Hello,

Our group tests radio links and mobile coverage beyond visual line of sight. We need a six-rotor drone that carries our radio equipment and comes down under its own parachute if something fails. We expect to order 40 a year.

The equipment is a computer board (70 × 96 mm, 10 W), a software radio (160 × 100 mm, 5 W) and a 5G modem (54 × 32 × 9 mm, 4 W). Some trials add 1 kg of instruments below it. The payload should come off as one unit. Three blade antennas, two of 216 mm and one of 186 mm, hang upright on 12 mm stems with SMA connectors. Two satellite antennas, 40 mm across and 69 mm high, give heading and must stand at least 350 mm apart.

We need 18 minutes in the air with the radio equipment. Take-off mass must stay under 14 kg with the extra kilogram on board. Our chargers serve 22.2 V packs. Crews must change batteries by hand, without tools and without touching the parachute.

The drone works outdoors, showers included. It must take a landing at 1 m/s with some sideways drift. It travels assembled, in a trailer bay 1.8 m square and 800 mm high, with the propellers standing at any angle.

The parachute must carry the whole aircraft at its greatest mass and survive an opening at 10 g. The rotors must stop before it fires, and the pilot must be able to trigger it when the flight computer has failed. It must not be able to fire while people work on the aircraft.

We are aiming at €9,000 to build each one, with no more than €8,000 spent on tooling before the first delivery. How and where the pieces are made is up to you.

Regards,
Field Trials, Radio Research Group

## Design

**What the brief asks of the structure**

My mass budget is 10 kg, but I now estimate 11.1 kg. Leads (0.4 kg) and the extra instruments (1 kg) make 12.5 kg; I size for 12.7 kg.

- Parachute opening: 12.7 kg × 9.81 × 10 = 1,250 N, taken on one side in the worst case.
- Payload: 1.9 kg × 9.81 × 3 = 56 N; I take 63 N.
- Landing: I allow 300 N up and 150 N outward on one foot.

**Rotors and span**

1. *Propellers of 520 mm on a 1,100 mm motor circle.* Neighbouring axes are 550 mm apart, so the tips clear by 30 mm. The span is 2 × (550 + 260) = 1,620 mm. Filling the 1.8 m bay would allow 580 mm propellers at a radius of 610 mm, and about 10% less induced power. But the diagonal arm's overhang would grow from 376 to 436 mm, which makes it 1.56 times as flexible, and the bay would have no clearance left.

2. *Direct-drive outrunners, 240 rpm/V, bought balanced.* Hover takes an estimated 1,300 W at 2,900 rpm. At 80% drive efficiency that is 173 W / 304 rad/s = 0.57 N m a rotor, against 0.8 rated. Full thrust of 39 N is 2.1 times hover at 11.3 kg and needs 1.2 N m, which is the motor's momentary peak. Six rotors give 234 N against 125 N of weight.

3. *Two 22.2 V, 11 Ah packs.* They hold 488 Wh; 80% of that at 1,300 W lasts 0.3 h. The peak of 165 A splits over two 90 A plugs. On a single plug it would not pass. Scaled from hover, though, it is 1,300 W × 2.1^1.5 / 22.2 V = 178 A, or 89 A a plug, with nothing left for uneven sharing. It must be measured, and larger plugs or a throttle limit chosen, before release.

**Getting arm loads into the middle**

4. *Carbon tubes, 38 × 1.5 mm.* Aluminium tubes of the same size would weigh about 380 g more for the six and be a third softer. In the landing case the moment at a diagonal socket's mouth is 300 N × 0.343 m + 150 N × 0.356 m = 156 N m. Over a section modulus of 1,510 mm³ that is 103 MPa.

5. *Two 2 mm plates, 48 mm apart, with a milled socket between them for each arm.* A single 4 mm plate weighs the same, but over a 42 mm socket width it would see about 1,400 MPa. With two plates the moment becomes about 3.2 kN in each. In each plate two 3 mm spring pins per socket take it, because screws in clearance holes would slip first. Bearing on a pin hole is 1.6 kN / (3 × 2 mm) = 267 MPa, so the plates are 7075; 5052 would yield.

6. *The batteries set the plate gap:* 3.5 mm tray floor, 44 mm pack, 0.5 mm play. Two bonded webs beside the packs and diagonals across the windows stiffen the frame. The first mode is estimated at 59 Hz, against 48 rotor turns a second in hover.

**Motor pods and legs**

7. *Pods cast in A356.* Printed nylon is some forty times softer. Each speed controller lies on its pod's aluminium cover, out in the air stream, rather than heating a closed hull.

8. *Four legs under the diagonal arms.* The side arms stay free for antennas and parachute. In the landing case a cast leg spigot sees 225 N × 339 mm / 895 mm³ = 85 MPa, about half the yield of heat-treated A356; but the 0.8 mm root fillet about doubles that locally, to the yield.

**A parachute that hangs on the arms**

9. *Canister upright on the centre line.* The canopy leaves upward between the rotors, and the weight stays central. Gas at 1 bar on a 109.6 mm bore pushes back with 943 N. Washers pass this to an aluminium bridge on the upper plate, so the formed lid doesn't carry it.

10. *Endless aramid strops round the side arms.* Tying the bridle to the printed collar would be simpler, but would put 1,250 N through nylon. The strop breaks at 8 kN and its steel link at 6 kN. It does squeeze the hull's stub against the tube.

11. *A separate stop path.* The trigger takes the pilot's command straight from the receiver, shorts all six throttle signals on the distribution board, then fires from its own cell. A pull pin shorts the igniter on the ground. On main power alone the receiver would die in a total supply loss, and the pilot's trigger with it. A small backup battery, charged from the flight packs, therefore carries it: 1.1 Wh × 0.8 / 0.5 W is 1.8 hours. A second contact in the pin's switch turns it off on the ground.

**Body and payload**

12. *Hull in two sintered nylon halves, with vacuum-formed ASA lid and belly.* A moulded carbon shell would be lighter, but its moulds would take much of the tooling money at 40 a year. The hull must divide anyway: the lower plate is 254 mm wide, and the openings above and below are 241 and 244 mm. The lid laps over an upstand to shed rain.

13. *Batteries through a tail door with two thumb screws.* Loading from above would mean lifting off the parachute.

14. *Payload on four M4 screws through silicone balls.* Washers of 15 mm under 9 mm holes keep it on if the silicone tears. Its 20 W come from the flight packs, through a fused 12 V regulator of its own. A separate 11.1 V pack would keep the flight supply out of it, but would need another charger and a hex key at each change. The price is that the payload restarts at each battery change. Four M3 nuts in the radio tray, on a 200 × 100 mm pattern, carry the extra instruments: 29 N at 3 g, or 7 N a nut.

15. *Hoods over the payload's openings.* The radio case is perforated front and rear, and the computer housing above it is vented there too, so rain would get in. Printed hoods that open downward cover both, and their lips end 0.2 and 0.4 mm below the lowest holes. Those on the case are open over 1,560 mm², against 1,460 mm² of holes.

**Making**

- Laser cut, some bent: plates, webs, bridge, pod covers, controller tray, radio case.
- Sintered PA12: hull, battery door and tray, collar, saddles, canister lid, antenna brackets, and the payload's housing, hoods, boom and small fittings.
- Investment cast A356: pods and leg sockets.
- Milled or turned: root sockets, payload posts, canister base, piston, propeller caps.
- Vacuum formed: lid and belly cover.
- Sawn laminate tube: canister.
- FR4 circuit board: power distribution.
- Bought: cut and drilled carbon tubes, motors, propellers, electronics, canopy, gas generator.

**Cables**

Two supply leads and one signal lead run inside each arm. Grommets and an edge strip line the lower plate's lead openings. Antenna leads run through the side arms and under the saddles. The payload's data and supply leads each part at a sealed in-line plug outside the hull, under 10 mm across so that it passes its port.

**Assembly and service**

1. Fit sockets, spacers, webs and payload posts to the lower plate.
2. Add tray, wired distribution board, radios, payload regulator and flight controller.
3. Close with the upper plate; add trigger, receiver backup, satellite receiver and bridge.
4. Slide on the hull halves; bond and key the arms.
5. Fit motors to pods, pods to arms, then controllers, legs and antennas.
6. Fit the belly cover and payload, and join its two plugs.
7. Fit lid, collar, saddles and canister with the safety pin in; rig the strops.
8. Fit propellers, then batteries.

The upper plate stays on for good. Windows over the two radios and two regulators let them out with the lid off. A broken arm has to be cut out of its bonds.

**Check against the brief**

- Trailer bay: met; 1,620 mm across and 685 mm high.
- Mass under 14 kg: likely, but to be weighed. I estimate 12.5 kg; the 13 Ah packs make it 13.0 kg, and the opening load 1,275 N. The longer hull comes on top.
- 18 minutes: probably missed by about a minute, to be tested. The 1,300 W is for 11.3 kg; at 11.5 kg with the leads, and with 22 W for the payload, it becomes 1,360 W, which the packs hold for 17.2 minutes. With the extra kilogram I expect about 15. The flight packs must grow to 13 Ah: 462 Wh / 1,445 W is 19.2 minutes at 12.0 kg, payload supply included, but that is only 7% over before the longer hull's weight, so the hover power must be measured before they are chosen. They cost 0.5 kg and a longer tray and hull, with lid, belly cover and tail door to match.
- 22.2 V packs: met; the payload runs off the two flight packs too, and the receiver's backup is charged from them.
- Extra 1 kg: met; the instruments' own plate screws to the four nuts under the radio tray, 189 mm above the ground.
- Payload off as one unit: met; four screws and two plugs release it. Instruments below it come off first if their plate covers the screws' holes.
- Hanging antennas: met. The boom antenna's tip is only 48 mm above the ground, so long grass is a risk. Whether the crews land in it is still to be asked; if so, the legs must grow.
- Satellite antennas: met, 438 mm apart.
- Battery change: met; both packs come out by hand through the tail door.
- Landing: not shown; to be drop-tested. Arm tube and plate holes hold by calculation at 300 N a foot. But even with four feet down, that takes 12.7 kg × (1 m/s)² / 1,200 N = 11 mm of spring. The legs' give must be worked out first, with softer feet if it falls short, and the spigot's fillet enlarged.
- Showers: to be tested. The hull sheds rain, and hoods reach below the payload's lowest holes; the cooling must be measured with them on. The canister's two notches are open round the bridle and need a tear-away cover, or rain can wet the canopy.
- Parachute: the canopy is rated for 15 kg; ejection and opening to be tested.
- Rotor stop and pilot's trigger: provided independently of the flight computer, and the trigger of the main supply too; to be tested, also with the flight packs cut off. The rotors have no brake and coast on, so the trigger's delay must be set to their measured run-down, or braking speed controllers fitted.
- Safe on the ground: met while the pin is in.
- Cost and tooling: not costed. Bought tubes, laser-cut sheet and printed nylon serve both aims, but all pieces, and the tools for two castings and two formed covers, must be quoted before release.

Two more points stay open. The rotors pass through the frame's 59 Hz mode above hover thrust, so the first aircraft needs a ground run. The 13 Ah packs and the extra kilogram raise hover to 48 × √(13.0 / 11.3) = 51 turns a second, nearer that mode, so both must be on board for the run. If it shakes there, the frame must be stiffened. There is no main fuse, because one could stop every rotor in flight; the packs' own protection guards the supply, and its trip current is still to be specified.

**Flight time a minute short: not yet ready to deliver**

The model that follows still has the 11 Ah packs. The 13 Ah packs, and the longer body round them, wait for the measured hover power and hold up the first delivery.

design.py (build123d, millimetres) builds the pieces and their assembly, and ends with product, the parts list, where each made piece names the folder of its shop programs. Its other words: bodies: what moves as one, the first standing still; joins: how the copies of a body hold; joints: a tree, each at 0 in the pose drawn; holds_by: the pair that keeps a setting, or hand, or load; stops: copies that meet at the end of a range; cables: drawn only; order: each copy with the way it comes from, and how far; show: about six seconds of the product at work; comes_out: pulls right out; yearly: how many are made in a year; spec: the ratings, loads, sizes and flows of such a product; drives: what moves each axis; tools: tool points with their payload; balances: it walks, flies, swims or balances; tolerances: datums, sizes and fits that matter, by piece. Part 1 of 4:

FILE: design.py
"""Hexacopter with a parachute canister and a radio payload.

Airframe pieces have their origin on the aircraft's centre line, at the height of the arms; the nose is toward -y.
Pod and motor pieces have theirs on the rotor axis, with the arm toward -x.
"""
import functools
import math

from build123d import *


# ---------------------------------------------------------------- layout
ARM_Z = 356
MOTOR_R = 550
BEARINGS = (0, 60, 120, 180, 240, 300)
SIDE_ARMS, LEG_ARMS = (0, 180), (60, 120, 240, 300)
BLADE_ANGLES = (108, 168, 37, 122, 62, 149)
M3_CLEAR, M4_CLEAR, INSERT3_D, INSERT4_D, CLINCH_D, PILOT_D = 3.4, 4.5, 4, 5, 4.2, 2.3

# ---------------------------------------------------------------- hull and covers: rows of (z, half width, half length)
FULLNESS = 2.5
HULL_ROWS = [(-44, 130, 203), (-26, 137, 215), (-4, 140, 220), (16, 137, 217), (33, 130, 211)]
HULL_WALL, HULL_FLANGE, FLANGE_WIDTH, REBATE, RIM_GAP, RIM_PLAY = 2, 3, 8, 1, 0.2, 0.8
HULL_LAP, LAP_T, LAP_PLAY = 8, 3, 0.2
UPSTAND, UPSTAND_T, UPSTAND_H = (122, 201.5), 1.6, 4.5
GASKET, GASKET_W, GASKET_T = (129, 210), 5.5, 1.5
STUB_END = {a: 176 if a in SIDE_ARMS else 235 for a in BEARINGS}
STUB_LENGTH, STUB_ROOT_D, STUB_TIP_D, STUB_BORE, STUB_BLEND = 70, 48, 41, 38.4, 16
LID_ROWS = [(34, 128, 209), (41, 123, 202), (50, 112, 186), (57, 98, 162), (62, 80, 132), (65, 59, 97)]
BELLY_ROWS = [(-43, 128, 201), (-51, 124, 196), (-59, 113, 182), (-66, 90, 151), (-70, 67, 122)]
COVER_WALL, COVER_PLAY = 1.8, 0.1  # the play takes up the formed sheet's uneven thickness
HULL_TOP, LID_TOP, BELLY_BOTTOM = HULL_ROWS[-1][0], LID_ROWS[-1][0], BELLY_ROWS[-1][0]
HULL_SCREWS = [(-106, -97), (106, -97), (-42, -188), (42, -188)]  # in the front half
NOSE_LAMP, TAIL_LAMP = Pos(0, -212, 13) * Rot(90, 0, 0), Pos(0, 204.5, -33) * Rot(-90, 0, 0)
BELLY_SCREW = Pos(0, -198.3, -48.1) * Rot(122, 0, 0)
LID_SCREW = Pos(0, -192, 47.3) * Rot(26.7, 0, 0)
DISH, DISH_L, DISH_W, DISH_DEPTH = Pos(0, -137, 61.3) * Rot(8, 0, 0), 62, 24, 2.2
BUTTON = DISH * Pos(0, 0, -DISH_DEPTH)
COAX_Y = 11
LID_PORT = Pos(LID_ROWS[2][1], COAX_Y, LID_ROWS[2][0]) * Rot(0, 32.6, 0)
DATA_PORT, SUPPLY_PORT, PORT_D = (0, -92), (54, -48), 10
DRAINS, DRAIN_D = [(-30, 100), (30, 100), (-20, -112), (20, -112)], 4
HATCH, HATCH_Z, DOOR, DOOR_GAP, DOOR_SCREW_X, DOOR_SEAT_Y, DOOR_SEAT_T = (103, 46), 1.5, (134, 54), 0.3, 58, 213, 3  # the packs' door at the tail

# ---------------------------------------------------------------- frame
PLATE_T, PLATE_GAP = 2, 48
FLOOR_Z, UNDER_Z, DECK_Z = -PLATE_GAP / 2, -PLATE_GAP / 2 - PLATE_T, PLATE_GAP / 2 + PLATE_T
LOWER_OUTLINE = [(127, 36), (121, 100), (109, 145), (68, 170), (48, 198)]  # one quarter
UPPER_OUTLINE = [(126, 36), (120, 100), (107, 143), (67, 167), (30, 134)]
BAY_WINDOW, DRIVER_D = (20, 64), 7
WEB_X, WEB_L, WEB_TABS, TAB_L, TAB_PLAY = 54, 250, (-112, -56, 0, 56, 112), 12, 0.3
SOCKET_R = {a: 90 if a in SIDE_ARMS else 142 for a in BEARINGS}
SOCKET_L, SOCKET_W, SOCKET_LIP, SOCKET_THROAT, SOCKET_TAP_DEPTH = 32, 42, 2, 35, 7.5
SOCKET_HOLES = [(x, y) for x in (6, 26) for y in (-16, 16)]
KEY_X = 16
SOCKET_PINS, PIN_D, PIN_L = [(KEY_X, -16), (KEY_X, 16)], 3, 8
SPACERS = [(sx * x, sy * y) for x, y in ((84, 62), (62, 24)) for sx in (-1, 1) for sy in (-1, 1)]
POSTS, POST_D = [(x, y) for x in (-37, 37) for y in (-85, 34)], 8
POST_L = UNDER_Z - BELLY_BOTTOM - COVER_WALL
POST_TAP_DEPTH = 10
BOARD_D, BOARD_T, BOARD_DROP = 112, 2, 25
BOARD_HOLES = [(-38, -22), (38, -22), (-27, 15), (27, 15)]
BOARD_Z = UNDER_Z - BOARD_DROP
ARM_PAD_R, ARM_PAD_Y, SIGNAL_PAD_R = 49, 3.6, 41
PLUS_PAD, MINUS_PAD, SIGNAL_PLUG, AUX_PLUG, STOP_PLUG = (6, 46), (11.2, 33), (0, -47), (13, -27), (13.4, -41)
PACK, PACK_FRONT, PACK_PLAY = (48, 286, 44), -91, 0.4
TRAY_FLOOR, TRAY_WALL, TRAY_H, TRAY_END = 3.5, 1.6, 14, 198
PACK_X, PACK_Z, PACK_REAR = TRAY_WALL / 2 + PACK_PLAY + PACK[0] / 2, FLOOR_Z + TRAY_FLOOR, PACK_FRONT + PACK[1]
PAD, PAD_Z, PAD_SQUEEZE = (36, 12, 4), 12, 1.2
XT90_Y, XT90_POLE, XT90_EAR, XT90_BODY, XT90_WALL = PACK_FRONT - 5, 5.5, 16, (21, 11), 6
PACK_PORT_Y, PACK_PORT, ARM_PORT_D, GROMMET_LIP = -123, (74, 20), 22, 2
ARM_PORTS = {0: (74, 0), 60: (70, 105), 120: (-70, 105), 180: (-74, 0), 240: (-70, -105), 300: (70, -105)}
BAY_X, BAY_Y, MODULE_EAR = 106, 56, 26
MODULE_SOCKETS, TRIGGER_SOCKETS = [(0, y) for y in (-14, 0, 14)], [(0, y) for y in (-16.5, -5.5, 5.5, 16.5)]
GNSS_RECEIVER_Y, RECEIVER_LIFT, TRIGGER_Y, SENSOR_Y, SENSOR_EAR, SENSOR_H = 104, 6, -120, -82, 13.5, 14
PILOT_Y, PILOT_DAMPERS = -164, [(x, y) for x in (-25, 25) for y in (-22, 22)]
SMALL_DAMPER_D, SMALL_DAMPER_H, DAMPER_NECK = 12, 9, 6.5
SHEET_T, AUX_PORT = 1.5, (83, -37)
PAYLOAD_REGULATOR, PAYLOAD_REGULATOR_AT = (22, 26, 11), (68, -57)  # under the lower plate
BACKUP, BACKUP_AT = (24, 26, 12), (-74, 43)  # the command receiver's, on the upper plate
BRIDGE_T, BRIDGE_BEND, BRIDGE_W, BRIDGE_TOP_X, BRIDGE_SLOPE, BRIDGE_END = 2.5, 3, 50, 27, 35, 89
BRIDGE_SCREWS = [(x, y) for x in (-85, 85) for y in (-8, 8)]

# ---------------------------------------------------------------- arms and legs
TUBE_D, TUBE_WALL, TUBE_END = 38, 1.5, 448
BOND, SPIGOT_PLAY = 0.4, 0.5  # on the diameter
TOP_SCREW_R, BRACKET_R, BRACKET_PITCH, BRACKET_ANGLE = 405, 422, 32, 35
BRACKET_L, BRACKET_W, BRACKET_T = 44, 35, 5
COAX_HOLE_D = 9
LEG_D, LEG_WALL, LEG_SPLAY, LEG_START, LEG_L = 25, 1.5, 15.5, 9, 326.4
LEG_ROOT = Pos(2, 0, -19) * Rot(0, -LEG_SPLAY, 0)
LEG_BOLTS, LEG_SPIGOT, FOOT_H = (10, 26), 36, 13
LEG_SPIGOT_BORE, LEG_FILLET = 12, 0.8
STEM_D, STEM_L, ANTENNA_MOUTH, PINCH_Y = 12, 22, -45, 11

# ---------------------------------------------------------------- pod
POD_D, POD_BOTTOM, POD_SHOULDER, POD_TOP, POD_TOP_D = 78, -15, 5, 14, 62
POD_WALL, POD_DECK = 1.75, 3
NECK_X = TUBE_END - MOTOR_R
SPIGOT_D, SPIGOT_L, SPIGOT_WALL, RIB_W, RIB_R, TOP_RIB_R = TUBE_D - 2 * TUBE_WALL - BOND, 50, 1.6, 6, 11.8, 13.3
POD_COVER_D, POD_SCREW_R, POD_SCREW_ANGLES, POD_TAP_DEPTH = 73.5, 32.5, (0, 120, 240), 7
ESC = (50, 26, 10)
LEAD_SLOT, LEAD_SLOT_Y, LEAD_Y = (10, 23), -23.5, -25.5

# ---------------------------------------------------------------- motor: z from the underside of its base
MOTOR_D, BASE_H = 64, 7
BASE_FLOOR, BASE_RIM, BASE_BOSS_D, BASE_BOSS_H, MOTOR_PCD = 2, 1.5, 39, 6, 32
STATOR_BORE, STATOR_D, STATOR_Z, STATOR_H, TOWER_H, SHAFT_D = 20, 56, 9.5, 10, 23.5, 6
RING_Z, RING_H, RING_BORE = 7.5, 14, 61.6
BELL_Z, BELL_TOP, HUB_D, HUB_TOP = RING_Z + RING_H, 30, 22, 33
BELL_BORE, BELL_SKIN, HUB_BOTTOM = 59.4, 1.5, 24.2
BELL_GROOVES, GROOVE_W, GROOVE_DEPTH = (26.4, 28), 0.8, 0.5
VENTS, VENT_D, VENT_R, VENT_H, BASE_VENT_Z, BELL_VENT_Z = 12, 16, 36.5, 2.5, 3, 22.7
PROP_PILOT_D, PROP_SCREW_X = 4, 6  # standard propeller seat: 4 mm pilot, two M3 at 12 mm
PROP_HUB_H, CAP_D, CAP_T = 5, 20, 2
# blade rows: radius, leading edge, trailing edge, height of the leading edge, twist, thickness
BLADE_ROWS = [(7, 8, -8, 2.5, 0, 4.4), (18, 9.5, -9.5, 3, 3, 4.4), (34, 11, -15, 4.5, 12, 4.2), (55, 12, -27, 6, 20, 4), (85, 13, -34, 6.5, 17.5, 3.6),
              (130, 13.5, -32, 6.5, 12.5, 3), (180, 13.5, -25, 6, 9, 2.3), (225, 12, -18, 5.5, 7.5, 1.7), (250, 9, -13, 5, 6.5, 1.3), (260, 5, -10, 4.5, 6, 0.9)]

# ---------------------------------------------------------------- parachute and yoke
CAN_D, CAN_WALL, CAN_TOP = 112, 1.2, 327.5
CAN_BORE = CAN_D - 2 * CAN_WALL
COLLAR_Z = LID_TOP + COVER_PLAY
COLLAR_PROFILE = [(100, COLLAR_Z), (94, 80), (81, 98), (61, 113)]
COLLAR_WALL, COLLAR_FLOOR, LIMITER_D, LIMITER_CLEAR, CAN_WASHER_T, GAS_CLEAR = 2, 3.1, 6, 6.5, 1, 18
COLLAR_WINDOWS, WINDOW_H = [(228, 34), (257, 34), (293, 18), (324, 26)], 10  # bearing and width, repeated behind
RING_GASKET, RING_GASKET_T, RING_GROOVE = (44, 54), 2, 1
CAN_BOSS_D, CAN_BOSS_H, CAN_FLOOR, CAN_CUP_H, CAN_PCD, GAS_THREAD = 46, 10, 2, 14, 34, 12
CAN_TAP_DEPTH, GAS_WASHER_T, LEDGE_D = 8, 1.5, 104
NOTCH_BEARING, NOTCH_W, NOTCH_DEPTH, CAN_LEAD_IN = 53, 5, 14, (0.6, 1.6)
CAN_BASE_Z = COLLAR_Z + COLLAR_FLOOR
CAN_Z = CAN_BASE_Z + CAN_BOSS_H
BRIDGE_Z = LID_TOP - COVER_WALL - CAN_WASHER_T
CAN_FLANGE_D, CAN_FLANGE_T = 113.5, 1.5
PISTON_Z, PISTON_H, CAN_LID_H, PLUG_SKIN, PLUG_BORE = CAN_Z + CAN_CUP_H, 32, 9, 2, 100
CANOPY_D, CANOPY_H, LANYARD_HOLE, LANYARD_Z = 98, CAN_TOP - PISTON_Z - PLUG_SKIN, 2.5, 24
PLUG_D, SEAL_D, SEAL_CORD, SEAL_GROOVE_D, SEAL_GROOVE_W, SEAL_Z = CAN_BORE - 1.2, 103, 3.5, 103.7, 4.4, 4.5
EJECTION_BAR = 1
SADDLE_W, SADDLE_EDGE, SADDLE_WALL, SADDLE_BLEND, SKIRT_W = 44, 12, 2.2, 8, 62
SADDLE_TOP = [(78, 91), (104, 89), (121, 82), (138, 70), (152, 56), (165, 40), (176, 30.5), (192, 27)]
SADDLE_UNDER = [(76, 66), (98, 59), (113, 52), (125, 43), (135, 35), (147, 27), (162, 23.5), (182, 22)]
CHEEK_X, CHEEK_Z = 150, 13
RIVET_NUTS, RIVET_FLANGE = (183, 249), 0.8
SADDLE_Z = TUBE_D / 2 + RIVET_FLANGE
LUG_X, LUG_Z, LUG_SEAT = 97, 85, 3
GNSS_X, GNSS_Z, GNSS_SCREW_X = 219, 28, 12
SADDLE_SOLID, GNSS_SEAT = (160, GNSS_X + 1), 3.2
GNSS_SCREWS = [(GNSS_X - GNSS_SCREW_X, 0), (GNSS_X + GNSS_SCREW_X, 0)]
CORD_CLIPS, CLIP_Y, CORD_D = [(106, 71), (135, 50)], 25, 4
LINK, LINK_L, LINK_W, LINK_WIRE = Pos(101, 0, 98) * Rot(0, 35, 0), 31, 15, 3
TIE_R = 229

# ---------------------------------------------------------------- payload
DAMPER_D, DAMPER_H, DAMPER_SLEEVE_D, DAMPER_SLEEVE_L, DAMPER_WASHER_T, ACCESS_D = 16, 15, 6, 37, 1.2, 6.5
DAMPER_SEAT = DAMPER_SLEEVE_L - COVER_WALL - 2 * DAMPER_H  # each sleeve passes through the belly cover and bears on its post
HOUSING_TOP = BELLY_BOTTOM - DAMPER_H
CASE_X, CASE_FRONT, CASE_REAR, CASE_TOP, CASE_BOTTOM, CASE_T, CASE_BEND = 117, -141, 55, -119, -167, 1, 1
CASE_SCREW_X, CASE_SCREW_Z, CASE_LIP_H, CASE_LIP_X = 30, -160.5, 12, 113
MESH_D, MESH_PITCH, MESH_COLUMNS, MESH_ROWS, MESH_Z = 3, (6, 3.2), 22, 10, -155.7
HOUSING_X, HOUSING_Y, HOUSING_WALL, HOUSING_ROOF, HOUSING_CORNER = (-48, 92), (-104, 52), 1.8, 2.5, 14
HOUSING_SCREWS = [(HOUSING_X[0] + 6, y) for y in (-68, 16)] + [(HOUSING_X[1] - 8, y) for y in (HOUSING_Y[0] + 8, HOUSING_Y[1] - 8)]
COMPUTER_AT, COMPUTER_HOLES, COMPUTER_LIFT = (53, -32), (58, 86), 6
RADIO_AT, RADIO_HOLES, RADIO_LIFT = (0, -27), (150, 90), 8
MODEM_AT, CASE_PORT, CASE_PORT_D, BOOM_PORT = (0, 33), (-24, -42), 22, (-102, 38)
MODEM, MODEM_PLUGS = (54, 32, 9), [(12, 30), (-20, 30)]
FILM, FILM_FEED, FILM_X, FILM_Y, FILM_Z = (70, 20, 0.3), (-25, 0, 1.5), 37, -26, -99.5  # the modem's antennas
RADIO_SUPPLY = (CASE_PORT[0], CASE_PORT[1] - 6)
SINK_AT, SINK, SINK_FAN_D, SINK_FAN_T = (4, 0), (40, 60, 18), 36, 7  # the computer's cooler
GUARD_X, GUARD_T, GUARD_DOWN, GUARD_BACK = 71, 3, 12, 15
BOOM_Y, BOOM_W, BOOM_ANTENNA_X, BOOM_MOUTH, BOOM_TOP = 17, 22, -183, -92, -58
BOOM_SCREWS, BOOM_SCREW_Z = (35, 46), -131
BOOM_LIP_SCREWS = [(-104, BOOM_Y + s * 5.5) for s in (-1, 1)]
FAN, FAN_T, FAN_PITCH, FAN_Y, FAN_MOUNT_T, FAN_EAR_X = 40, 10, 32, -124, 9, 25
COMPUTER_VENTS, COMPUTER_VENT_D = [(COMPUTER_AT[0], COMPUTER_AT[1] + y) for y in (-28, 0, 28)], 22
HOOD_X, HOOD_DEPTH, HOOD_WALL, HOOD_SEAT, HOOD_LIP = 69, 12, 1.6, 4, -157.4
INSTRUMENT_NUTS = [(x, y) for x in (-100, 100) for y in (-93, 7)]

BASE, TOP = (Align.CENTER, Align.CENTER, Align.MIN), (Align.CENTER, Align.CENTER, Align.MAX)
FLIP = Rot(180, 0, 0)
CUT = Mode.SUBTRACT


# ================================================================ shared sketches and features
def polar(r, angle):
    return r * math.cos(math.radians(angle)), r * math.sin(math.radians(angle))


def turned(points, angle):
    return [(polar(x, angle)[0] - polar(y, angle)[1], polar(x, angle)[1] + polar(y, angle)[0]) for x, y in points]


def corners(centre, size):
    return [(centre[0] + sx * size[0] / 2, centre[1] + sy * size[1] / 2) for sx in (-1, 1) for sy in (-1, 1)]


def oval(z, a, b):
    """The body's plan at one height: a full ellipse."""
    ways = [polar(1, 90 + k * 360 / 32) for k in range(32)]
    reach = [(abs(x) ** FULLNESS + abs(y) ** FULLNESS) ** (-1 / FULLNESS) for x, y in ways]
    points = [Vector(a * x * f, b * y * f, z) for (x, y), f in zip(ways, reach)]
    return Face(Wire([Edge.make_spline(points, periodic=True, parameters=list(range(33)))]))


def inner_rows(rows, wall):
    """The inside of a formed cover, from its open rim to its flat crown."""
    up, out = math.copysign(1, rows[-1][0] - rows[0][0]), []
    for k, (z, a, b) in enumerate(rows[:-1]):
        before, after = rows[max(k - 1, 0)], rows[k + 1]
        slopes = [math.atan2(abs(after[0] - before[0]), before[i] - after[i]) for i in (1, 2)]
        drop = wall * math.cos(slopes[1]) if k else 0
        out.append((z - up * drop, *(v - (wall - drop * math.cos(s)) / math.sin(s) for v, s in zip((a, b), slopes))))
    return out + [(rows[-1][0] - up * wall, *rows[-1][1:])]


def half_section(points):
    """A sketch of (radius, z) corners, to revolve about z."""
    with BuildSketch(Plane.XZ) as section:
        Polygon(*points, align=None)
    return section.sketch


def rounded(plane, w, h, r, at=(0, 0)):
    with BuildSketch(plane) as section:
        with Locations(at):
            RectangleRounded(w, h, r)
    return section.sketch


def block(xs, ys, zs, mode=Mode.ADD):
    with Locations((min(xs), min(ys), min(zs))):
        Box(*(abs(v[1] - v[0]) for v in (xs, ys, zs)), align=Align.MIN, mode=mode)


def bores(places, d, depth, above=0):
    """Round holes that run down the z axis of each place."""
    with Locations(*[p * Pos(0, 0, above) for p in places]):
        Cylinder(d / 2, depth + above, align=TOP, mode=CUT)


def studs(places, d, height):
    with Locations(*places):
        Cylinder(d / 2, height, align=BASE)


def level(points, z, down=False):
    return [Pos(x, y, z) * (FLIP if down else Location()) for x, y in points]


def radial(x, angle, r):
    """On an arm at x, facing outward at an angle from straight up."""
    return Pos(x, 0, 0) * Rot(angle, 0, 0) * Pos(0, 0, r)


def bracket_screws(x, r):
    return [radial(x + s * BRACKET_PITCH / 2, 180 + t * BRACKET_ANGLE, r) for s in (-1, 1) for t in (-1, 1)]


def arm_screws(shift, r):
    return [radial(TOP_SCREW_R + shift, 0, r), *bracket_screws(BRACKET_R + shift, r)]


def quartered(points):
    right = [(x, -y) for x, y in points[::-1]] + points
    return right + [(-x, -y) for x, y in right]


def socket_points(points):
    return [p for a in BEARINGS for p in turned([(SOCKET_R[a] + x, y) for x, y in points], a)]


ALL_HULL_SCREWS = HULL_SCREWS + turned(HULL_SCREWS, 180)
BAYS = {"Telemetry radio": (BAY_X, BAY_Y), "Command receiver": (-BAY_X, BAY_Y), "Regulator 12 V": (BAY_X, -BAY_Y), "Regulator 5 V": (-BAY_X, -BAY_Y)}
BAY_NUTS = [(x, y + s * MODULE_EAR) for x, y in BAYS.values() for s in (-1, 1)]
TRIGGER_NUTS, RECEIVER_POSTS = ([(s * MODULE_EAR, y) for s in (-1, 1)] for y in (TRIGGER_Y, GNSS_RECEIVER_Y))
SENSOR_SCREWS, TRAY_NUTS = [(-SENSOR_EAR, SENSOR_Y), (SENSOR_EAR, SENSOR_Y)], [(-20, 180), (20, 180)]
TRAY_SCREWS = BOARD_HOLES + SENSOR_SCREWS + TRAY_NUTS
PILOT_FEET = [(x, PILOT_Y + y) for x, y in PILOT_DAMPERS]
CAN_SCREWS = [polar(CAN_PCD / 2, 45 + 90 * k) for k in range(4)]
MOTOR_SCREWS = [polar(MOTOR_PCD / 2, 45 + 90 * k) for k in range(4)]
POD_SCREWS = [polar(POD_SCREW_R, a) for a in POD_SCREW_ANGLES]
PROP_SCREWS = [(-PROP_SCREW_X, 0), (PROP_SCREW_X, 0)]
# the perforation's corners are trimmed, and it keeps clear of the case's screws
MESH = [(x, MESH_Z + j * MESH_PITCH[1]) for j in range(MESH_ROWS) for x in ((i - (MESH_COLUMNS - 1 - j % 2) / 2) * MESH_PITCH[0] for i in range(MESH_COLUMNS - j % 2))
        if (0 < j < MESH_ROWS - 1 or abs(x) < (MESH_COLUMNS - 2.5) / 2 * MESH_PITCH[0]) and (j or abs(abs(x) - CASE_SCREW_X) > MESH_PITCH[0])]
HERE, HALF_TURNS = [Location()], [Rot(0, 0, 0), Rot(0, 0, 180)]
FRONT, REAR, LEFT = Rot(90, 0, 0), Rot(-90, 0, 0), Rot(0, -90, 0)
PACK_SOCKETS = [Pos(s * PACK_X, XT90_Y, PACK_Z + PACK[2] / 2) * REAR for s in (-1, 1)]
PACK_SOCKET_SCREWS = [socket * Pos(s * XT90_EAR, 0, 0) for socket in PACK_SOCKETS for s in (-1, 1)]
DOOR_SCREWS = [Pos(s * DOOR_SCREW_X, DOOR_SEAT_Y, HATCH_Z) * REAR for s in (-1, 1)]


def case_screws(depth):
    return [Pos(s * CASE_SCREW_X, y, CASE_SCREW_Z) * way for y, way in ((CASE_FRONT + depth, FRONT), (CASE_REAR - depth, REAR)) for s in (-1, 1)]


def boom_screws(x):
    return [Pos(x, y, BOOM_SCREW_Z) * LEFT for y in BOOM_SCREWS]


def leg_bolts(z):
    return [Pos(0, -LEG_D / 2, z - d) * FRONT for d in LEG_BOLTS]


# ================================================================ hull and covers
@functools.cache
def hull_form(grown):
    with BuildPart() as form:
        loft([oval(z, a + grown, b + grown) for z, a, b in HULL_ROWS])
    return form.part


def seam_lap():
    """A lip inside the seam, on one side of each half, which the other half is glued over."""
    heights = (-38, HULL_TOP - HULL_FLANGE - 1)
    with BuildPart() as root:
        add(hull_form(-HULL_WALL / 2))
        block((0, 250), (-HULL_LAP, 0), heights, Mode.INTERSECT)
    with BuildPart() as lap:
        add(hull_form(-HULL_WALL - LAP_PLAY))
        block((0, 250), (0, HULL_LAP), heights, Mode.INTERSECT)
        add(root.part)
        add(hull_form(-HULL_WALL - LAP_PLAY - LAP_T), mode=CUT)
        with Locations(LEFT):
            Cylinder(STUB_BORE / 2 + 1, 500, mode=CUT)
    return lap.part


@functools.cache
def hull_shell():
    """What both halves share; the front one is drawn."""
    (low, low_a, low_b), mouth = HULL_ROWS[0], [v - UPSTAND_T for v in UPSTAND]
    with BuildPart() as room:
        add(hull_form(-HULL_WALL))
        block((-250, 250), (-250, 250), (HULL_TOP - HULL_FLANGE, HULL_TOP + 1), CUT)
        block((-250, 250), (-250, 250), (low - 1, low + HULL_FLANGE), CUT)
        extrude(oval(0, *mouth), 50, dir=(0, 0, 1))
        extrude(oval(0, low_a - FLANGE_WIDTH, low_b - FLANGE_WIDTH), 50, dir=(0, 0, -1))
        # lugs under the lower plate
        for (x, y), out in zip(HULL_SCREWS, ((-1, 0), (1, 0), (0, -1), (0, -1))):
            with BuildSketch(Plane.XY.offset(UNDER_Z)):
                SlotCenterPoint((x + 12 * out[0], y + 12 * out[1]), (x, y), 10)
            extrude(amount=low + REBATE + 0.5 - UNDER_Z, mode=CUT)
    roots, lap = [Rot(0, 0, a) * Pos(STUB_END[a], 0, 0) * Rot(0, 90, 0) for a in BEARINGS], seam_lap()
    with BuildPart() as hull:
        add(hull_form(0))
        with Locations(*roots):
            Cone(STUB_ROOT_D / 2, STUB_TIP_D / 2, STUB_LENGTH, align=TOP)
        fillet([e for e in hull.edges().filter_by(GeomType.BSPLINE) if 120 < e.length < 200], STUB_BLEND)
        # the lid laps over this upstand, so that rain runs off outside
        extrude(oval(HULL_TOP, *UPSTAND), UPSTAND_H, dir=(0, 0, 1))
        add(room.part, mode=CUT)
        z, a, b = BELLY_ROWS[0]
        extrude(oval(z + RIM_GAP, a + RIM_PLAY, b + RIM_PLAY), 10, dir=(0, 0, -1), mode=CUT)
        bores(roots, STUB_BORE, STUB_LENGTH, 1)
        block((-250, 250), (0, 250), (-60, 60), CUT)
        add(lap)
        bores(level(HULL_SCREWS, UNDER_Z), INSERT3_D, 8)
        # tongues for the screws of the belly cover and the lid
        with BuildSketch(Plane.YZ):
            Polygon((-196.9, -42.5), (-191.4, -51.3), (-183.8, -46.6), (-187, -41), (-196.9, -41), align=None)
            Polygon((-201, HULL_TOP - 2), (-196, HULL_TOP - 2), (-183, 40.5), (-186.6, 47.65), (-195.6, 43.1), (-201, 37.5), align=None)
        extrude(amount=5, both=True)
        bores([BELLY_SCREW, LID_SCREW], PILOT_D, 13)
    return hull.part


def lamp_seat(lamp):
    studs([lamp * Pos(0, 0, 1)], 9, 3.5)
    bores([lamp], 5.2, 1, 10)


def make_hull_half():
    shell = hull_shell()
    with BuildPart() as hull:
        add(shell)
        lamp_seat(NOSE_LAMP)
    return hull.part


def tail_prism(w, h, r, z):
    return rounded(Plane.XZ.offset(-TRAY_END + 10), w, h, r, (0, z))


def make_hull_tail_half():
    with BuildPart() as drip:
        add(hull_form(DOOR_GAP + COVER_WALL + 1))
        extrude(tail_prism(DOOR[0], 1.6, 0.5, HATCH_Z + DOOR[1] / 2 + 1.3), -40, mode=Mode.INTERSECT)
        add(hull_form(-HULL_WALL / 2), mode=CUT)
    shell = hull_shell()
    with BuildPart() as hull:
        add(shell.rotate(Axis.Z, 180))
        add(drip.part)
        studs([p * FLIP for p in DOOR_SCREWS], 10, 8)
        extrude(tail_prism(*HATCH, 2, HATCH_Z), -40, mode=CUT)
        bores(DOOR_SCREWS, INSERT4_D, 8)
        lamp_seat(TAIL_LAMP)
    return hull.part


PAD_Y = PACK_REAR + PAD[2] - PAD_SQUEEZE


def make_battery_door():
    """Its two hollow noses carry the pads that keep the packs in their sockets."""
    middle = hull_form(DOOR_GAP + COVER_WALL / 2)
    with BuildPart() as seats:
        studs([p * Pos(0, 0, DOOR_SEAT_T) * FLIP for p in DOOR_SCREWS], 15, 12)
        bores(DOOR_SCREWS, 10.6, 12)
        bores(DOOR_SCREWS, M4_CLEAR, 0, DOOR_SEAT_T)
        add(middle, mode=CUT)
    with BuildPart() as noses:
        for s in (-1, 1):
            extrude(rounded(Plane.XZ.offset(-PAD_Y), *PAD[:2], 2, (s * PACK_X, PAD_Z)), -30)
            extrude(rounded(Plane.XZ.offset(-PAD_Y - 2), PAD[0] - 3, PAD[1], 1, (s * PACK_X, PAD_Z - 1.5)), -30, mode=CUT)
        add(middle, mode=Mode.INTERSECT)
    with BuildPart() as door:
        extrude(tail_prism(*DOOR, 6, HATCH_Z), -40)
        bores(DOOR_SCREWS, 12, 30, 30)
        add(hull_form(DOOR_GAP + COVER_WALL), mode=Mode.INTERSECT)
        add(hull_form(DOOR_GAP), mode=CUT)
        add([seats.part, noses.part])
    return door.part


def dish(place, wall):
    """Presses an oval dish into a cover's outside, or, a wall further in, into its inside."""
    with BuildSketch(Plane(place).offset(-DISH_DEPTH - wall)) as floor:
        SlotOverall(DISH_L - 2 * DISH_DEPTH + wall, DISH_W - 2 * DISH_DEPTH + wall)
    extrude(floor.sketch, 6, taper=-45, mode=CUT)


@functools.cache
def cover_room(rows, dishes=()):
    with BuildPart() as room:
        loft([oval(*row) for row in inner_rows(rows, COVER_WALL)])
        for turn in dishes:
            dish(Rot(0, 0, turn) * DISH, COVER_WALL)
    return room.part


LID_DISHES = (0, 180)
LID_HOLES = [(p, LIMITER_CLEAR) for p in level(CAN_SCREWS, LID_TOP)] + [(Pos(0, 0, LID_TOP), GAS_CLEAR)]
LID_HOLES += [(t * place, d) for t in HALF_TURNS for place, d in ((BUTTON, 12.2), (LID_PORT, PORT_D), (LID_SCREW, M3_CLEAR))]
BELLY_HOLES = [(p, d) for points, d in ((POSTS, LIMITER_CLEAR), ([DATA_PORT, SUPPLY_PORT], PORT_D), (DRAINS, DRAIN_D)) for p in level(points, BELLY_BOTTOM, True)] + [(t * BELLY_SCREW, M3_CLEAR) for t in HALF_TURNS]


def formed_cover(rows, holes, dishes=()):
    room = cover_room(tuple(rows), dishes)
    with BuildPart() as cover:
        loft([oval(*row) for row in rows])
        for turn in dishes:
            dish(Rot(0, 0, turn) * DISH, 0)
        add(room, mode=CUT)
        for place, d in holes:
            bores([place], d, 5, 3)
    return cover.part


def make_lid():
    return formed_cover(LID_ROWS, LID_HOLES, LID_DISHES)


def make_belly_cover():
    return formed_cover(BELLY_ROWS, BELLY_HOLES)


# ================================================================ frame
def braced_window(y, w, h, brace):
    """Four openings between two diagonals, which keep the frame from twisting."""
    with BuildSketch() as window:
        with Locations((0, y)):
            Rectangle(w, h)
            for s in (-1, 1):
                Rectangle(2 * w + 2 * h, brace, rotation=s * math.degrees(math.atan2(h, w)), mode=CUT)
        fillet(window.vertices(), 3)
    return window.sketch


def web_slots():
    with Locations(*[(s * WEB_X, y) for s in (-1, 1) for y in WEB_TABS]):
        Rectangle(SHEET_T + TAB_PLAY, TAB_L + TAB_PLAY, mode=CUT)


def make_lower_plate():
    windows = [braced_window(-34, 62, 72, 8), braced_window(72, 92, 60, 8), braced_window(140, 80, 56, 8)]
    with BuildPart() as plate:
        with BuildSketch() as outline:
            Polygon(*quartered(LOWER_OUTLINE), align=None)
            fillet(outline.vertices(), 10)
            for a in BEARINGS:
                with Locations(Rot(0, 0, a) * Pos(SOCKET_R[a] + KEY_X, 0)):
                    RectangleRounded(20, 20, 5, mode=CUT)
            for window in windows:
                add(window, mode=CUT)
            for y, size in ((PILOT_Y, (30, 48)), (PACK_PORT_Y, PACK_PORT)):
                with Locations((0, y)):
                    RectangleRounded(*size, 5, mode=CUT)
            web_slots()
        extrude(amount=PLATE_T)
        bores(level(socket_points(SOCKET_HOLES) + SPACERS + BOARD_HOLES + SENSOR_SCREWS + ALL_HULL_SCREWS, PLATE_T), M3_CLEAR, PLATE_T)
        bores(level(socket_points(SOCKET_PINS), PLATE_T), PIN_D, PLATE_T)
        bores(level(POSTS, PLATE_T), M4_CLEAR, PLATE_T)
        bores(level([(-AUX_PORT[0], AUX_PORT[1]), AUX_PORT], PLATE_T), PORT_D, PLATE_T)
        bores(level(ARM_PORTS.values(), PLATE_T), ARM_PORT_D, PLATE_T)
        bores(level(BAY_NUTS + TRAY_NUTS, PLATE_T), CLINCH_D, PLATE_T)
        bores(level(PILOT_FEET, PLATE_T), DAMPER_NECK, PLATE_T)
    return plate.part


def make_upper_plate():
    windows = [braced_window(y, 92, 88, 12) for y in (-52, 52)]
    with BuildPart() as plate:
        with BuildSketch() as outline:
            Polygon(*quartered(UPPER_OUTLINE), align=None)
            fillet(outline.vertices(), 4)
            for window in windows:
                add(window, mode=CUT)
            web_slots()
            # over each bay, for a driver to reach both screws and the module to come out on its side
            with Locations(*BAYS.values()):
                RectangleRounded(*BAY_WINDOW, 5, mode=CUT)
        extrude(amount=PLATE_T)
        bores(level(socket_points(SOCKET_HOLES + [(KEY_X, 0)]) + SPACERS, PLATE_T), M3_CLEAR, PLATE_T)
        bores(level(socket_points(SOCKET_PINS), PLATE_T), PIN_D, PLATE_T)
        bores(level(TRIGGER_NUTS + BRIDGE_SCREWS + RECEIVER_POSTS, PLATE_T), CLINCH_D, PLATE_T)
        bores(level(HULL_SCREWS[:2] + turned(HULL_SCREWS[:2], 180), PLATE_T), DRIVER_D, PLATE_T)
    return plate.part


def make_frame_web():
    """Bonded into slots of both plates, beside the packs. With the plates' diagonals it keeps the airframe's first mode a fifth above the rotors' 48 turns a second in hover."""
    with BuildPart() as web:
        with BuildSketch():
            Rectangle(WEB_L, PLATE_GAP)
            with Locations(*[(y, 0) for y in WEB_TABS]):
                Rectangle(TAB_L, PLATE_GAP + 2 * PLATE_T)
            with GridLocations(40, 0, 6, 1):
                Circle(14, mode=CUT)
        extrude(amount=SHEET_T)
    return web.part


def make_root_socket():
    with BuildPart() as socket:
        extrude(rounded(Plane.YZ, SOCKET_W, PLATE_GAP, 1.5), SOCKET_L)
        mouth = Pos(SOCKET_L, 0, 0) * Rot(0, 90, 0)
        bores([mouth], TUBE_D + BOND, SOCKET_L - SOCKET_LIP)
        bores([mouth], SOCKET_THROAT, SOCKET_L)
        chamfer(socket.edges().filter_by(GeomType.CIRCLE).group_by(Axis.X)[-1].sort_by(SortBy.RADIUS)[-1], 0.5)
        faces = level(SOCKET_HOLES, -FLOOR_Z) + level(SOCKET_HOLES, FLOOR_Z, True)
        bores(faces, 3, SOCKET_TAP_DEPTH)
        bores(faces, 2.5, SOCKET_TAP_DEPTH + 1.5)
        bores(level(SOCKET_PINS, -FLOOR_Z) + level(SOCKET_PINS, FLOOR_Z, True), PIN_D, PIN_L - PLATE_T + 1)
        bores([Pos(KEY_X, 0, -FLOOR_Z)], 3, 7)
    return socket.part


def make_payload_post():
    with BuildPart() as post:
        Cylinder(POST_D / 2, POST_L, align=BASE)
        chamfer(post.edges().filter_by(GeomType.CIRCLE), 0.3)
        ends = [Pos(0, 0, POST_L), FLIP]
        bores(ends, 4, POST_TAP_DEPTH)
        bores(ends, 3.3, POST_TAP_DEPTH + 2.5)
    return post.part


def make_battery_tray():
    """Two lanes that the packs slide along, into sockets in its front wall."""
    half, front, socket_z = 2 * PACK_X + TRAY_WALL / 2, XT90_Y - XT90_WALL, PACK_Z + PACK[2] / 2
    with BuildPart() as tray:
        block((-half, half), (front, TRAY_END), (FLOOR_Z, FLOOR_Z + TRAY_H))
        with BuildSketch(Plane.YZ):
            Polygon((front, FLOOR_Z), (front, socket_z + 6), (XT90_Y, socket_z + 6), (XT90_Y + 50, FLOOR_Z + TRAY_H), (XT90_Y + 50, FLOOR_Z), align=None)
        extrude(amount=half, both=True)
        for x in (-PACK_X, PACK_X):
            lane = PACK[0] / 2 + PACK_PLAY
            block((x - lane, x + lane), (XT90_Y, TRAY_END), (PACK_Z, 20), CUT)
            # open-topped, so that a socket drops in with its leads on
            block((x - XT90_BODY[0] / 2 - 0.3, x + XT90_BODY[0] / 2 + 0.3), (front, XT90_Y), (socket_z - XT90_BODY[1] / 2 - 0.3, 20), CUT)
            for y, h in ((-51, 44), (-4, 24), (72, 58), (138, 62)):
                extrude(rounded(Plane.XY.offset(FLOOR_Z), 36, h, 6, (x, y)), TRAY_FLOOR, mode=CUT)
        # lead-in for the packs
        with BuildSketch(Plane.YZ):
            Polygon((TRAY_END, PACK_Z - 1), (TRAY_END - 3, PACK_Z), (TRAY_END - 18, FLOOR_Z + TRAY_H), (TRAY_END, FLOOR_Z + TRAY_H), align=None)
        extrude(amount=half, both=True, mode=CUT)
        bores(level(POSTS + [p for p in ALL_HULL_SCREWS if abs(p[0]) < half], PACK_Z), 9, TRAY_FLOOR)
        bores(PACK_SOCKET_SCREWS, INSERT3_D, XT90_WALL)
        with Locations(*level(TRAY_SCREWS, PACK_Z)):
            CounterSinkHole(M3_CLEAR / 2, 3.5, TRAY_FLOOR, 90)
    return tray.part


BRIDGE_FOOT_X = BRIDGE_TOP_X + (BRIDGE_Z - BRIDGE_T - DECK_Z) / math.tan(math.radians(BRIDGE_SLOPE))
BRIDGE_HOLES = [([(0, 0)], GAS_CLEAR), (CAN_SCREWS, 8.2)]


def make_canister_bridge():
    """An arch under the canister, which leads its recoil into the frame beside the side arms."""
    upper = [(BRIDGE_TOP_X, BRIDGE_Z), (BRIDGE_FOOT_X, DECK_Z + BRIDGE_T), (BRIDGE_END, DECK_Z + BRIDGE_T)]
    inward = BRIDGE_T * math.tan(math.radians(BRIDGE_SLOPE / 2))
    lower = [(BRIDGE_END, DECK_Z), (BRIDGE_FOOT_X - inward, DECK_Z), (BRIDGE_TOP_X - inward, BRIDGE_Z - BRIDGE_T)]
    with BuildPart() as bridge:
        with BuildSketch(Plane.XZ) as side:
            Polygon(*[(-x, z) for x, z in upper[::-1]], *upper, *lower, *[(-x, z) for x, z in lower[::-1]], align=None)
            for bends, r in (((upper[1], lower[2]), BRIDGE_BEND), ((upper[0], lower[1]), BRIDGE_BEND + BRIDGE_T)):
                fillet([v for v in side.vertices() if any(math.dist((abs(v.X), v.Y), p) < 0.01 for p in bends)], r)
        extrude(amount=BRIDGE_W / 2, both=True)
        for points, d in BRIDGE_HOLES:
            bores(level(points, BRIDGE_Z), d, BRIDGE_T)
        bores(level(BRIDGE_SCREWS, DECK_Z + BRIDGE_T), M3_CLEAR, BRIDGE_T)
    return bridge.part


def make_controller_tray():
    """Of steel: with its mass the controller sways at half the rotors' speed in hover."""
    with BuildPart() as tray:
        with BuildSketch():
            RectangleRounded(62, 56, 5)
        extrude(amount=SHEET_T)
        bores(level(PILOT_DAMPERS, SHEET_T), DAMPER_NECK, SHEET_T)
    return tray.part


POST_PASSES, POST_PASS_D = [p for p in POSTS if math.hypot(*p) < BOARD_D / 2], 12


def make_distribution_board():
    with BuildPart() as board:
        with BuildSketch() as outline:
            Circle(BOARD_D / 2)
            for x, y in POST_PASSES:
                SlotCenterPoint((1.2 * x, 1.2 * y), (x, y), POST_PASS_D, mode=CUT)
        extrude(amount=BOARD_T)
        bores(level(BOARD_HOLES, BOARD_T), 3.2, BOARD_T)
        # plated holes for the heavy leads
        bores(level([(s * x, y) for x, y in (PLUS_PAD, MINUS_PAD) for s in (-1, 1)], BOARD_T), 4.4, BOARD_T)
        bores(level([p for a in BEARINGS for p in turned([(ARM_PAD_R, -ARM_PAD_Y), (ARM_PAD_R, ARM_PAD_Y)], a)], BOARD_T), 3, BOARD_T)
    return board.part


# ================================================================ arms and legs
def tube_start(bearing):
    return SOCKET_R[bearing] + SOCKET_LIP


def tube_holes(bearing):
    """Places and diameters of the holes in an arm tube, from its inner end."""
    start, r = tube_start(bearing), TUBE_D / 2
    holes = [(p, M3_CLEAR) for p in arm_screws(-start, r)] + [(radial(KEY_X - SOCKET_LIP, 0, r), 3.2)]
    if bearing in SIDE_ARMS:
        holes += [(radial(x - start, 0, r), 6) for x in RIVET_NUTS] + [(radial(BRACKET_R - start, 180, r), COAX_HOLE_D)]
    return holes


def arm_tube(bearing):
    """Bought, cut and drilled by its maker."""
    with BuildPart() as tube:
        with BuildSketch(Plane.YZ):
            Circle(TUBE_D / 2)
            Circle(TUBE_D / 2 - TUBE_WALL, mode=CUT)
        extrude(amount=TUBE_END - tube_start(bearing))
        for place, d in tube_holes(bearing):
            bores([place], d, 4, 1)
    return tube.part


def make_side_arm():
    return arm_tube(SIDE_ARMS[0])


def make_diagonal_arm():
    return arm_tube(LEG_ARMS[0])


def arm_saddle():
    """The curved flange of a bracket under an arm, about the arm's axis."""
    with BuildPart() as flange:
        with Locations(Rot(0, 90, 0)):
            Cylinder(TUBE_D / 2 + BRACKET_T, BRACKET_L)
        extrude(rounded(Plane.XY.offset(-12), BRACKET_L - 0.4, BRACKET_W, 4), -20, mode=Mode.INTERSECT)
    return flange.part


def seat_on_arm():
    with Locations(Rot(0, 90, 0)):
        Cylinder(TUBE_D / 2, 2 * BRACKET_L, mode=CUT)
    screws = bracket_screws(0, TUBE_D / 2 + BRACKET_T)
    bores(screws, M3_CLEAR, BRACKET_T + 1, 0.5)
    bores(screws, 6.2, 0, 8)


def leg_socket_casting():
    flange, shoulder = arm_saddle(), LEG_ROOT * Pos(0, 0, -LEG_START)
    with BuildPart() as socket:
        add(flange)
        with Locations(shoulder):
            Cone(LEG_D / 2 + 0.5, LEG_D / 2 + 2.5, LEG_START + 5, align=BASE)
            Cylinder(LEG_D / 2 - LEG_WALL - BOND / 2, LEG_SPIGOT, align=TOP)
        rings = [e for e in socket.edges().filter_by(GeomType.CIRCLE) if e.radius < LEG_D / 2 and e.is_closed]
        end, root = sorted(rings, key=lambda e: e.arc_center.Z)
        chamfer(end, 1)
        fillet(root, LEG_FILLET)
        fillet(socket.edges().filter_by(GeomType.BSPLINE).filter_by(lambda e: e.length > 20 and e.center().Z < -17), 1)
        with Locations(Rot(0, 90, 0)):
            Cylinder(TUBE_D / 2, 2 * BRACKET_L, mode=CUT)
    return socket.part


LEG_CORE = LEG_ROOT * Pos(0, 0, -LEG_START - LEG_SPIGOT) * FLIP


def make_leg_socket():
    casting = leg_socket_casting()
    with BuildPart() as socket:
        add(casting)
        bores([LEG_CORE], LEG_SPIGOT_BORE, LEG_SPIGOT + 2 * LEG_START)
        bores(bracket_screws(0, TUBE_D / 2 + BRACKET_T), M3_CLEAR, BRACKET_T + 1, 0.5)
        bores([LEG_ROOT * p for p in leg_bolts(-LEG_START)], M3_CLEAR, LEG_D)
    return socket.part


def make_leg():
    """Bought, cut, drilled and countersunk by its maker."""
    with BuildPart() as leg:
        with BuildSketch():
            Circle(LEG_D / 2)
            Circle(LEG_D / 2 - LEG_WALL, mode=CUT)
        extrude(amount=-LEG_L)
        chamfer(leg.edges().filter_by(GeomType.CIRCLE).group_by(Axis.Z)[-1].sort_by(SortBy.RADIUS)[0], LEG_FILLET)
        bores(leg_bolts(0), M3_CLEAR, LEG_D + 1, 1)
    return leg.part


PINCH = Pos(0, -PINCH_Y, 14) * FRONT  # from the mouth of an antenna's socket


def antenna_socket(mouth):
    bores([mouth * FLIP], STEM_D + SPIGOT_PLAY, STEM_L)
    bores([mouth * FLIP], COAX_HOLE_D, 40)
    bores([mouth * PINCH], INSERT3_D, PINCH_Y)


BRACKET_MOUTH = Pos(0, 0, ANTENNA_MOUTH) * Rot(0, 0, 90)


def make_antenna_bracket():
    flange = arm_saddle()
    with BuildPart() as bracket:
        add(flange)
        with Locations(BRACKET_MOUTH):
            Cone(9, 10.5, -ANTENNA_MOUTH - 14, align=BASE)
        studs([BRACKET_MOUTH * PINCH * FLIP], 9, 5)
        seat_on_arm()
        antenna_socket(BRACKET_MOUTH)
    return bracket.part


# ================================================================ pod
def pod_room():
    """The cup that the speed controller lies in, with the way up for the motor's leads."""
    r, ceiling = POD_D / 2 - POD_WALL, POD_TOP - POD_DECK
    with BuildPart() as room:
        revolve(half_section([(0, POD_BOTTOM), (r, POD_BOTTOM), (r, POD_SHOULDER - 0.7), (r - 6, ceiling), (0, ceiling)]), Axis.Z)
        fillet(room.edges().filter_by(GeomType.CIRCLE).filter_by(lambda e: e.center().Z > 0), 2)
        with BuildSketch(Plane.XY.offset(POD_BOTTOM + SHEET_T)):
            for a in POD_SCREW_ANGLES:
                SlotCenterPoint(polar(POD_SCREW_R + 5, a), polar(POD_SCREW_R, a), 6)
        extrude(amount=POD_TOP - POD_BOTTOM, mode=CUT)
        # where the three bosses meet wall and ceiling
        roots = [e for e in room.edges() if e.length < 20 and e.center().Z > POD_BOTTOM + SHEET_T + 1 and any(math.dist(tuple(e.center())[:2], p) < 7 for p in POD_SCREWS)]
        fillet(roots, 0.8)
        extrude(rounded(Plane.XY, *LEAD_SLOT, 2, (0, LEAD_SLOT_Y)), POD_TOP + 4)
    return room.part

def pod_passage():
    """The way through spigot and neck, between three ribs that take the screws."""
    start, end = NECK_X - SPIGOT_L, -28
    with BuildPart() as passage:
        with BuildSketch(Plane.YZ.offset(start)) as section:
            Circle(SPIGOT_D / 2 - SPIGOT_WALL)
            for angle, r in ((0, TOP_RIB_R), (180 - BRACKET_ANGLE, RIB_R), (180 + BRACKET_ANGLE, RIB_R)):
                with Locations(Rot(0, 0, angle) * Pos(0, r)):
                    Rectangle(RIB_W, 8, align=(Align.CENTER, Align.MIN), mode=CUT)
            fillet(section.vertices(), 0.8)
        extrude(amount=end - start)
        with BuildSketch(Plane.XZ):
            Polygon((start, -16), (NECK_X, -16), (end, -11.2), (end, 2), (-62, 14), (NECK_X, 16), (start, 16), align=None)
        extrude(amount=TUBE_D / 2, both=True, mode=Mode.INTERSECT)
    return passage.part


def pod_outside():
    r = POD_D / 2
    with BuildPart() as hood:
        extrude(rounded(Plane.XY.offset(POD_SHOULDER), 14, 12, 2, (0, -32)), POD_TOP + 6 - POD_SHOULDER)
        bores([Pos(0, 0, POD_TOP) * FLIP], MOTOR_D + 1, 10)
    with BuildPart() as pod:
        loft([rounded(Plane.YZ.offset(NECK_X), TUBE_D - 1, TUBE_D - 1, 18), rounded(Plane.YZ.offset(-28), 35, 29, 12, (0, 1))])
        with BuildSketch(Plane.XZ):
            Polygon((-69, 19), (-27, 4), (-27, 19), align=None)
        extrude(amount=25, both=True, mode=CUT)
        revolve(half_section([(0, POD_BOTTOM), (r - 0.5, POD_BOTTOM), (r, POD_BOTTOM + 0.5), (r, POD_SHOULDER), (POD_TOP_D / 2, POD_TOP), (0, POD_TOP)]), Axis.Z)
        studs([Pos(NECK_X, 0, 0) * LEFT], SPIGOT_D, SPIGOT_L)
        chamfer(pod.edges().filter_by(GeomType.CIRCLE).sort_by(Axis.X)[0], 0.5)
        add(hood.part)
    return pod.part


POD_TAPPED, POD_COAX = arm_screws(-MOTOR_R, SPIGOT_D / 2), radial(BRACKET_R - MOTOR_R, 180, SPIGOT_D / 2)
POD_DRAINS = [radial(-90, angle, TUBE_D / 2) for angle in (110, 250)]


def make_motor_pod():
    outside, room, passage = pod_outside(), pod_room(), pod_passage()
    with BuildPart() as pod:
        add(outside)
        add([room, passage], mode=CUT)
        bores(level(POD_SCREWS, POD_BOTTOM + SHEET_T, True), 3, POD_TAP_DEPTH)
        bores(level(POD_SCREWS, POD_BOTTOM + SHEET_T, True), 2.5, POD_TAP_DEPTH + 1.5)
        bores(level(MOTOR_SCREWS, POD_TOP), M3_CLEAR, POD_DECK)
        bores(POD_TAPPED, 3, 7, 1)
        bores([POD_COAX], COAX_HOLE_D, 7, 1)
        bores(POD_DRAINS, 3, 6)
    return pod.part


def make_pod_cover():
    with BuildPart() as cover:
        Cylinder(POD_COVER_D / 2, SHEET_T, align=BASE)
        bores(level(POD_SCREWS, SHEET_T), M3_CLEAR, SHEET_T)
    return cover.part


# ================================================================ motor, bought whole and balanced
def vent_cuts(z, bearings):
    with Locations(*level([polar(VENT_R, a) for a in bearings], z)):
        Cylinder(VENT_D / 2, VENT_H, align=BASE, mode=CUT)


BELL_VENTS = [k * 360 / VENTS for k in range(VENTS)]
BASE_VENTS = [270 + a for a in BELL_VENTS[1:]]


def make_motor_base():
    """With its two ball bearings."""
    r, bore, tower = MOTOR_D / 2, SHAFT_D / 2 + 0.02, STATOR_BORE / 2
    with BuildPart() as base:
        revolve(half_section([(bore, 0), (r - 0.3, 0), (r, 0.3), (r, BASE_H), (r - BASE_RIM, BASE_H), (r - BASE_RIM, BASE_FLOOR), (BASE_BOSS_D / 2, BASE_FLOOR),
                              (BASE_BOSS_D / 2, BASE_BOSS_H), (tower, BASE_BOSS_H), (tower, TOWER_H), (bore, TOWER_H)]), Axis.Z)
        vent_cuts(BASE_VENT_Z, BASE_VENTS)
        with BuildSketch():
            SlotCenterPoint((0, LEAD_Y - 6), (0, LEAD_Y), LEAD_SLOT[0])
        extrude(amount=BASE_H, mode=CUT)
        bores(level(MOTOR_SCREWS, BASE_BOSS_H), 3, BASE_BOSS_H)
    return base.part


def make_motor_bell():
    """With its shaft."""
    r, shaft, pilot, tip = MOTOR_D / 2, SHAFT_D / 2, (PROP_PILOT_D - 0.04) / 2, HUB_TOP + PROP_HUB_H + CAP_T - 0.5
    grooves = [p for z in BELL_GROOVES for p in ((r, z), (r - GROOVE_DEPTH, z), (r - GROOVE_DEPTH, z + GROOVE_W), (r, z + GROOVE_W))]
    with BuildPart() as bell:
        revolve(half_section([(0, 0.5), (shaft, 0.5), (shaft, TOWER_H), (shaft + 1.3, TOWER_H), (shaft + 1.3, HUB_BOTTOM), (HUB_D / 2, HUB_BOTTOM), (HUB_D / 2, BELL_TOP - BELL_SKIN),
                              (BELL_BORE / 2, BELL_TOP - BELL_SKIN), (BELL_BORE / 2, BELL_Z), (r, BELL_Z), *grooves, (r, BELL_TOP - 0.5), (r - 0.5, BELL_TOP), (HUB_D / 2, BELL_TOP),
                              (HUB_D / 2, HUB_TOP), (pilot, HUB_TOP), (pilot, tip - 0.4), (pilot - 0.4, tip), (0, tip)]), Axis.Z)
        vent_cuts(BELL_VENT_Z, BELL_VENTS)
        bores(level(PROP_SCREWS, HUB_TOP), 3, HUB_TOP - HUB_BOTTOM)
    return bell.part


def make_propeller_cap():
    with BuildPart() as cap:
        Cylinder(CAP_D / 2, CAP_T, align=BASE)
        chamfer(cap.edges().sort_by(Axis.Z)[-1], 0.4)
        bores([Pos(0, 0, CAP_T)], PROP_PILOT_D + 0.1, CAP_T)
        bores(level(PROP_SCREWS, CAP_T), M3_CLEAR, CAP_T)
    return cap.part


def make_stator():
    """24 wound teeth."""
    with BuildPart() as stator:
        with BuildSketch(Plane.XY.offset(STATOR_Z)):
            Circle(STATOR_D / 2)
            Circle(STATOR_D / 2 - 1, mode=CUT)
            with PolarLocations(STATOR_D / 2 - 0.5, 24, 7.5):
                Rectangle(3, 1.6, mode=CUT)
            with PolarLocations(22.5, 24):
                Rectangle(9.4, 2.6)
            Circle(18.5)
            Circle(STATOR_BORE / 2, mode=CUT)
        extrude(amount=STATOR_H)
        with BuildSketch(Plane.XY.offset(STATOR_Z - 2.5)):
            with PolarLocations(23, 24):
                Rectangle(7, 4.6)
        extrude(amount=STATOR_H + 5)
    return stator.part


def make_magnet_ring():
    """A steel ring with 28 magnets."""
    with BuildPart() as ring:
        with BuildSketch(Plane.XY.offset(RING_Z)):
            Circle(MOTOR_D / 2)
            Circle(RING_BORE / 2, mode=CUT)
        extrude(amount=RING_H)
        with BuildSketch(Plane.XY.offset(STATOR_Z)):
            with PolarLocations(STATOR_D / 2 + 0.5, 28):
                Rectangle(2.6, 5.4, align=(Align.MIN, Align.CENTER))
        extrude(amount=STATOR_H)
    return ring.part


def aerofoil(hand, r, lead, trail, z, twist, thick):
    chord, slope = lead - trail, math.tan(math.radians(twist))
    camber = 0.045 * chord * min(twist / 6, 1)
    point = lambda t, side: Vector(r, hand * (lead - t * chord), z - t * chord * slope + 4 * camber * t * (1 - t) + side * thick * 1.3 * math.sqrt(t) * (1 - t))
    stations = (0, 0.03, 0.12, 0.33, 0.65, 1)
    return Face(Wire([Edge.make_spline([point(t, side) for t in stations], parameters=[math.sqrt(t) for t in stations]) for side in (1, -1)]))


def make_propeller(hand):
    """Bought. hand 1 lifts when it turns anticlockwise, seen from above."""
    with BuildPart() as propeller:
        blade = loft([aerofoil(hand, *row) for row in BLADE_ROWS])
        add(blade.rotate(Axis.Z, 180))
        Cylinder(HUB_D / 2, PROP_HUB_H, align=BASE)
        bores([Pos(0, 0, PROP_HUB_H)], PROP_PILOT_D, PROP_HUB_H)
        Cone(PROP_PILOT_D / 2 + 0.5, PROP_PILOT_D / 2, 0.5, align=BASE, mode=CUT)
        bores(level(PROP_SCREWS, PROP_HUB_H), 3.2, PROP_HUB_H)
    return propeller.part


# ================================================================ parachute and yoke
def collar_dome(inset):
    profile = [(r - inset * f, z - inset * g) for (r, z), (f, g) in zip(COLLAR_PROFILE, ((1, 0), (0.9, 0.4), (0.7, 0.7), (0.4, 0.9)))]
    with BuildSketch(Plane.XZ) as section:
        with BuildLine():
            Spline(*profile)
            Polyline(profile[-1], (0, profile[-1][1]), (0, COLLAR_Z), profile[0])
        make_face()
    return section.sketch
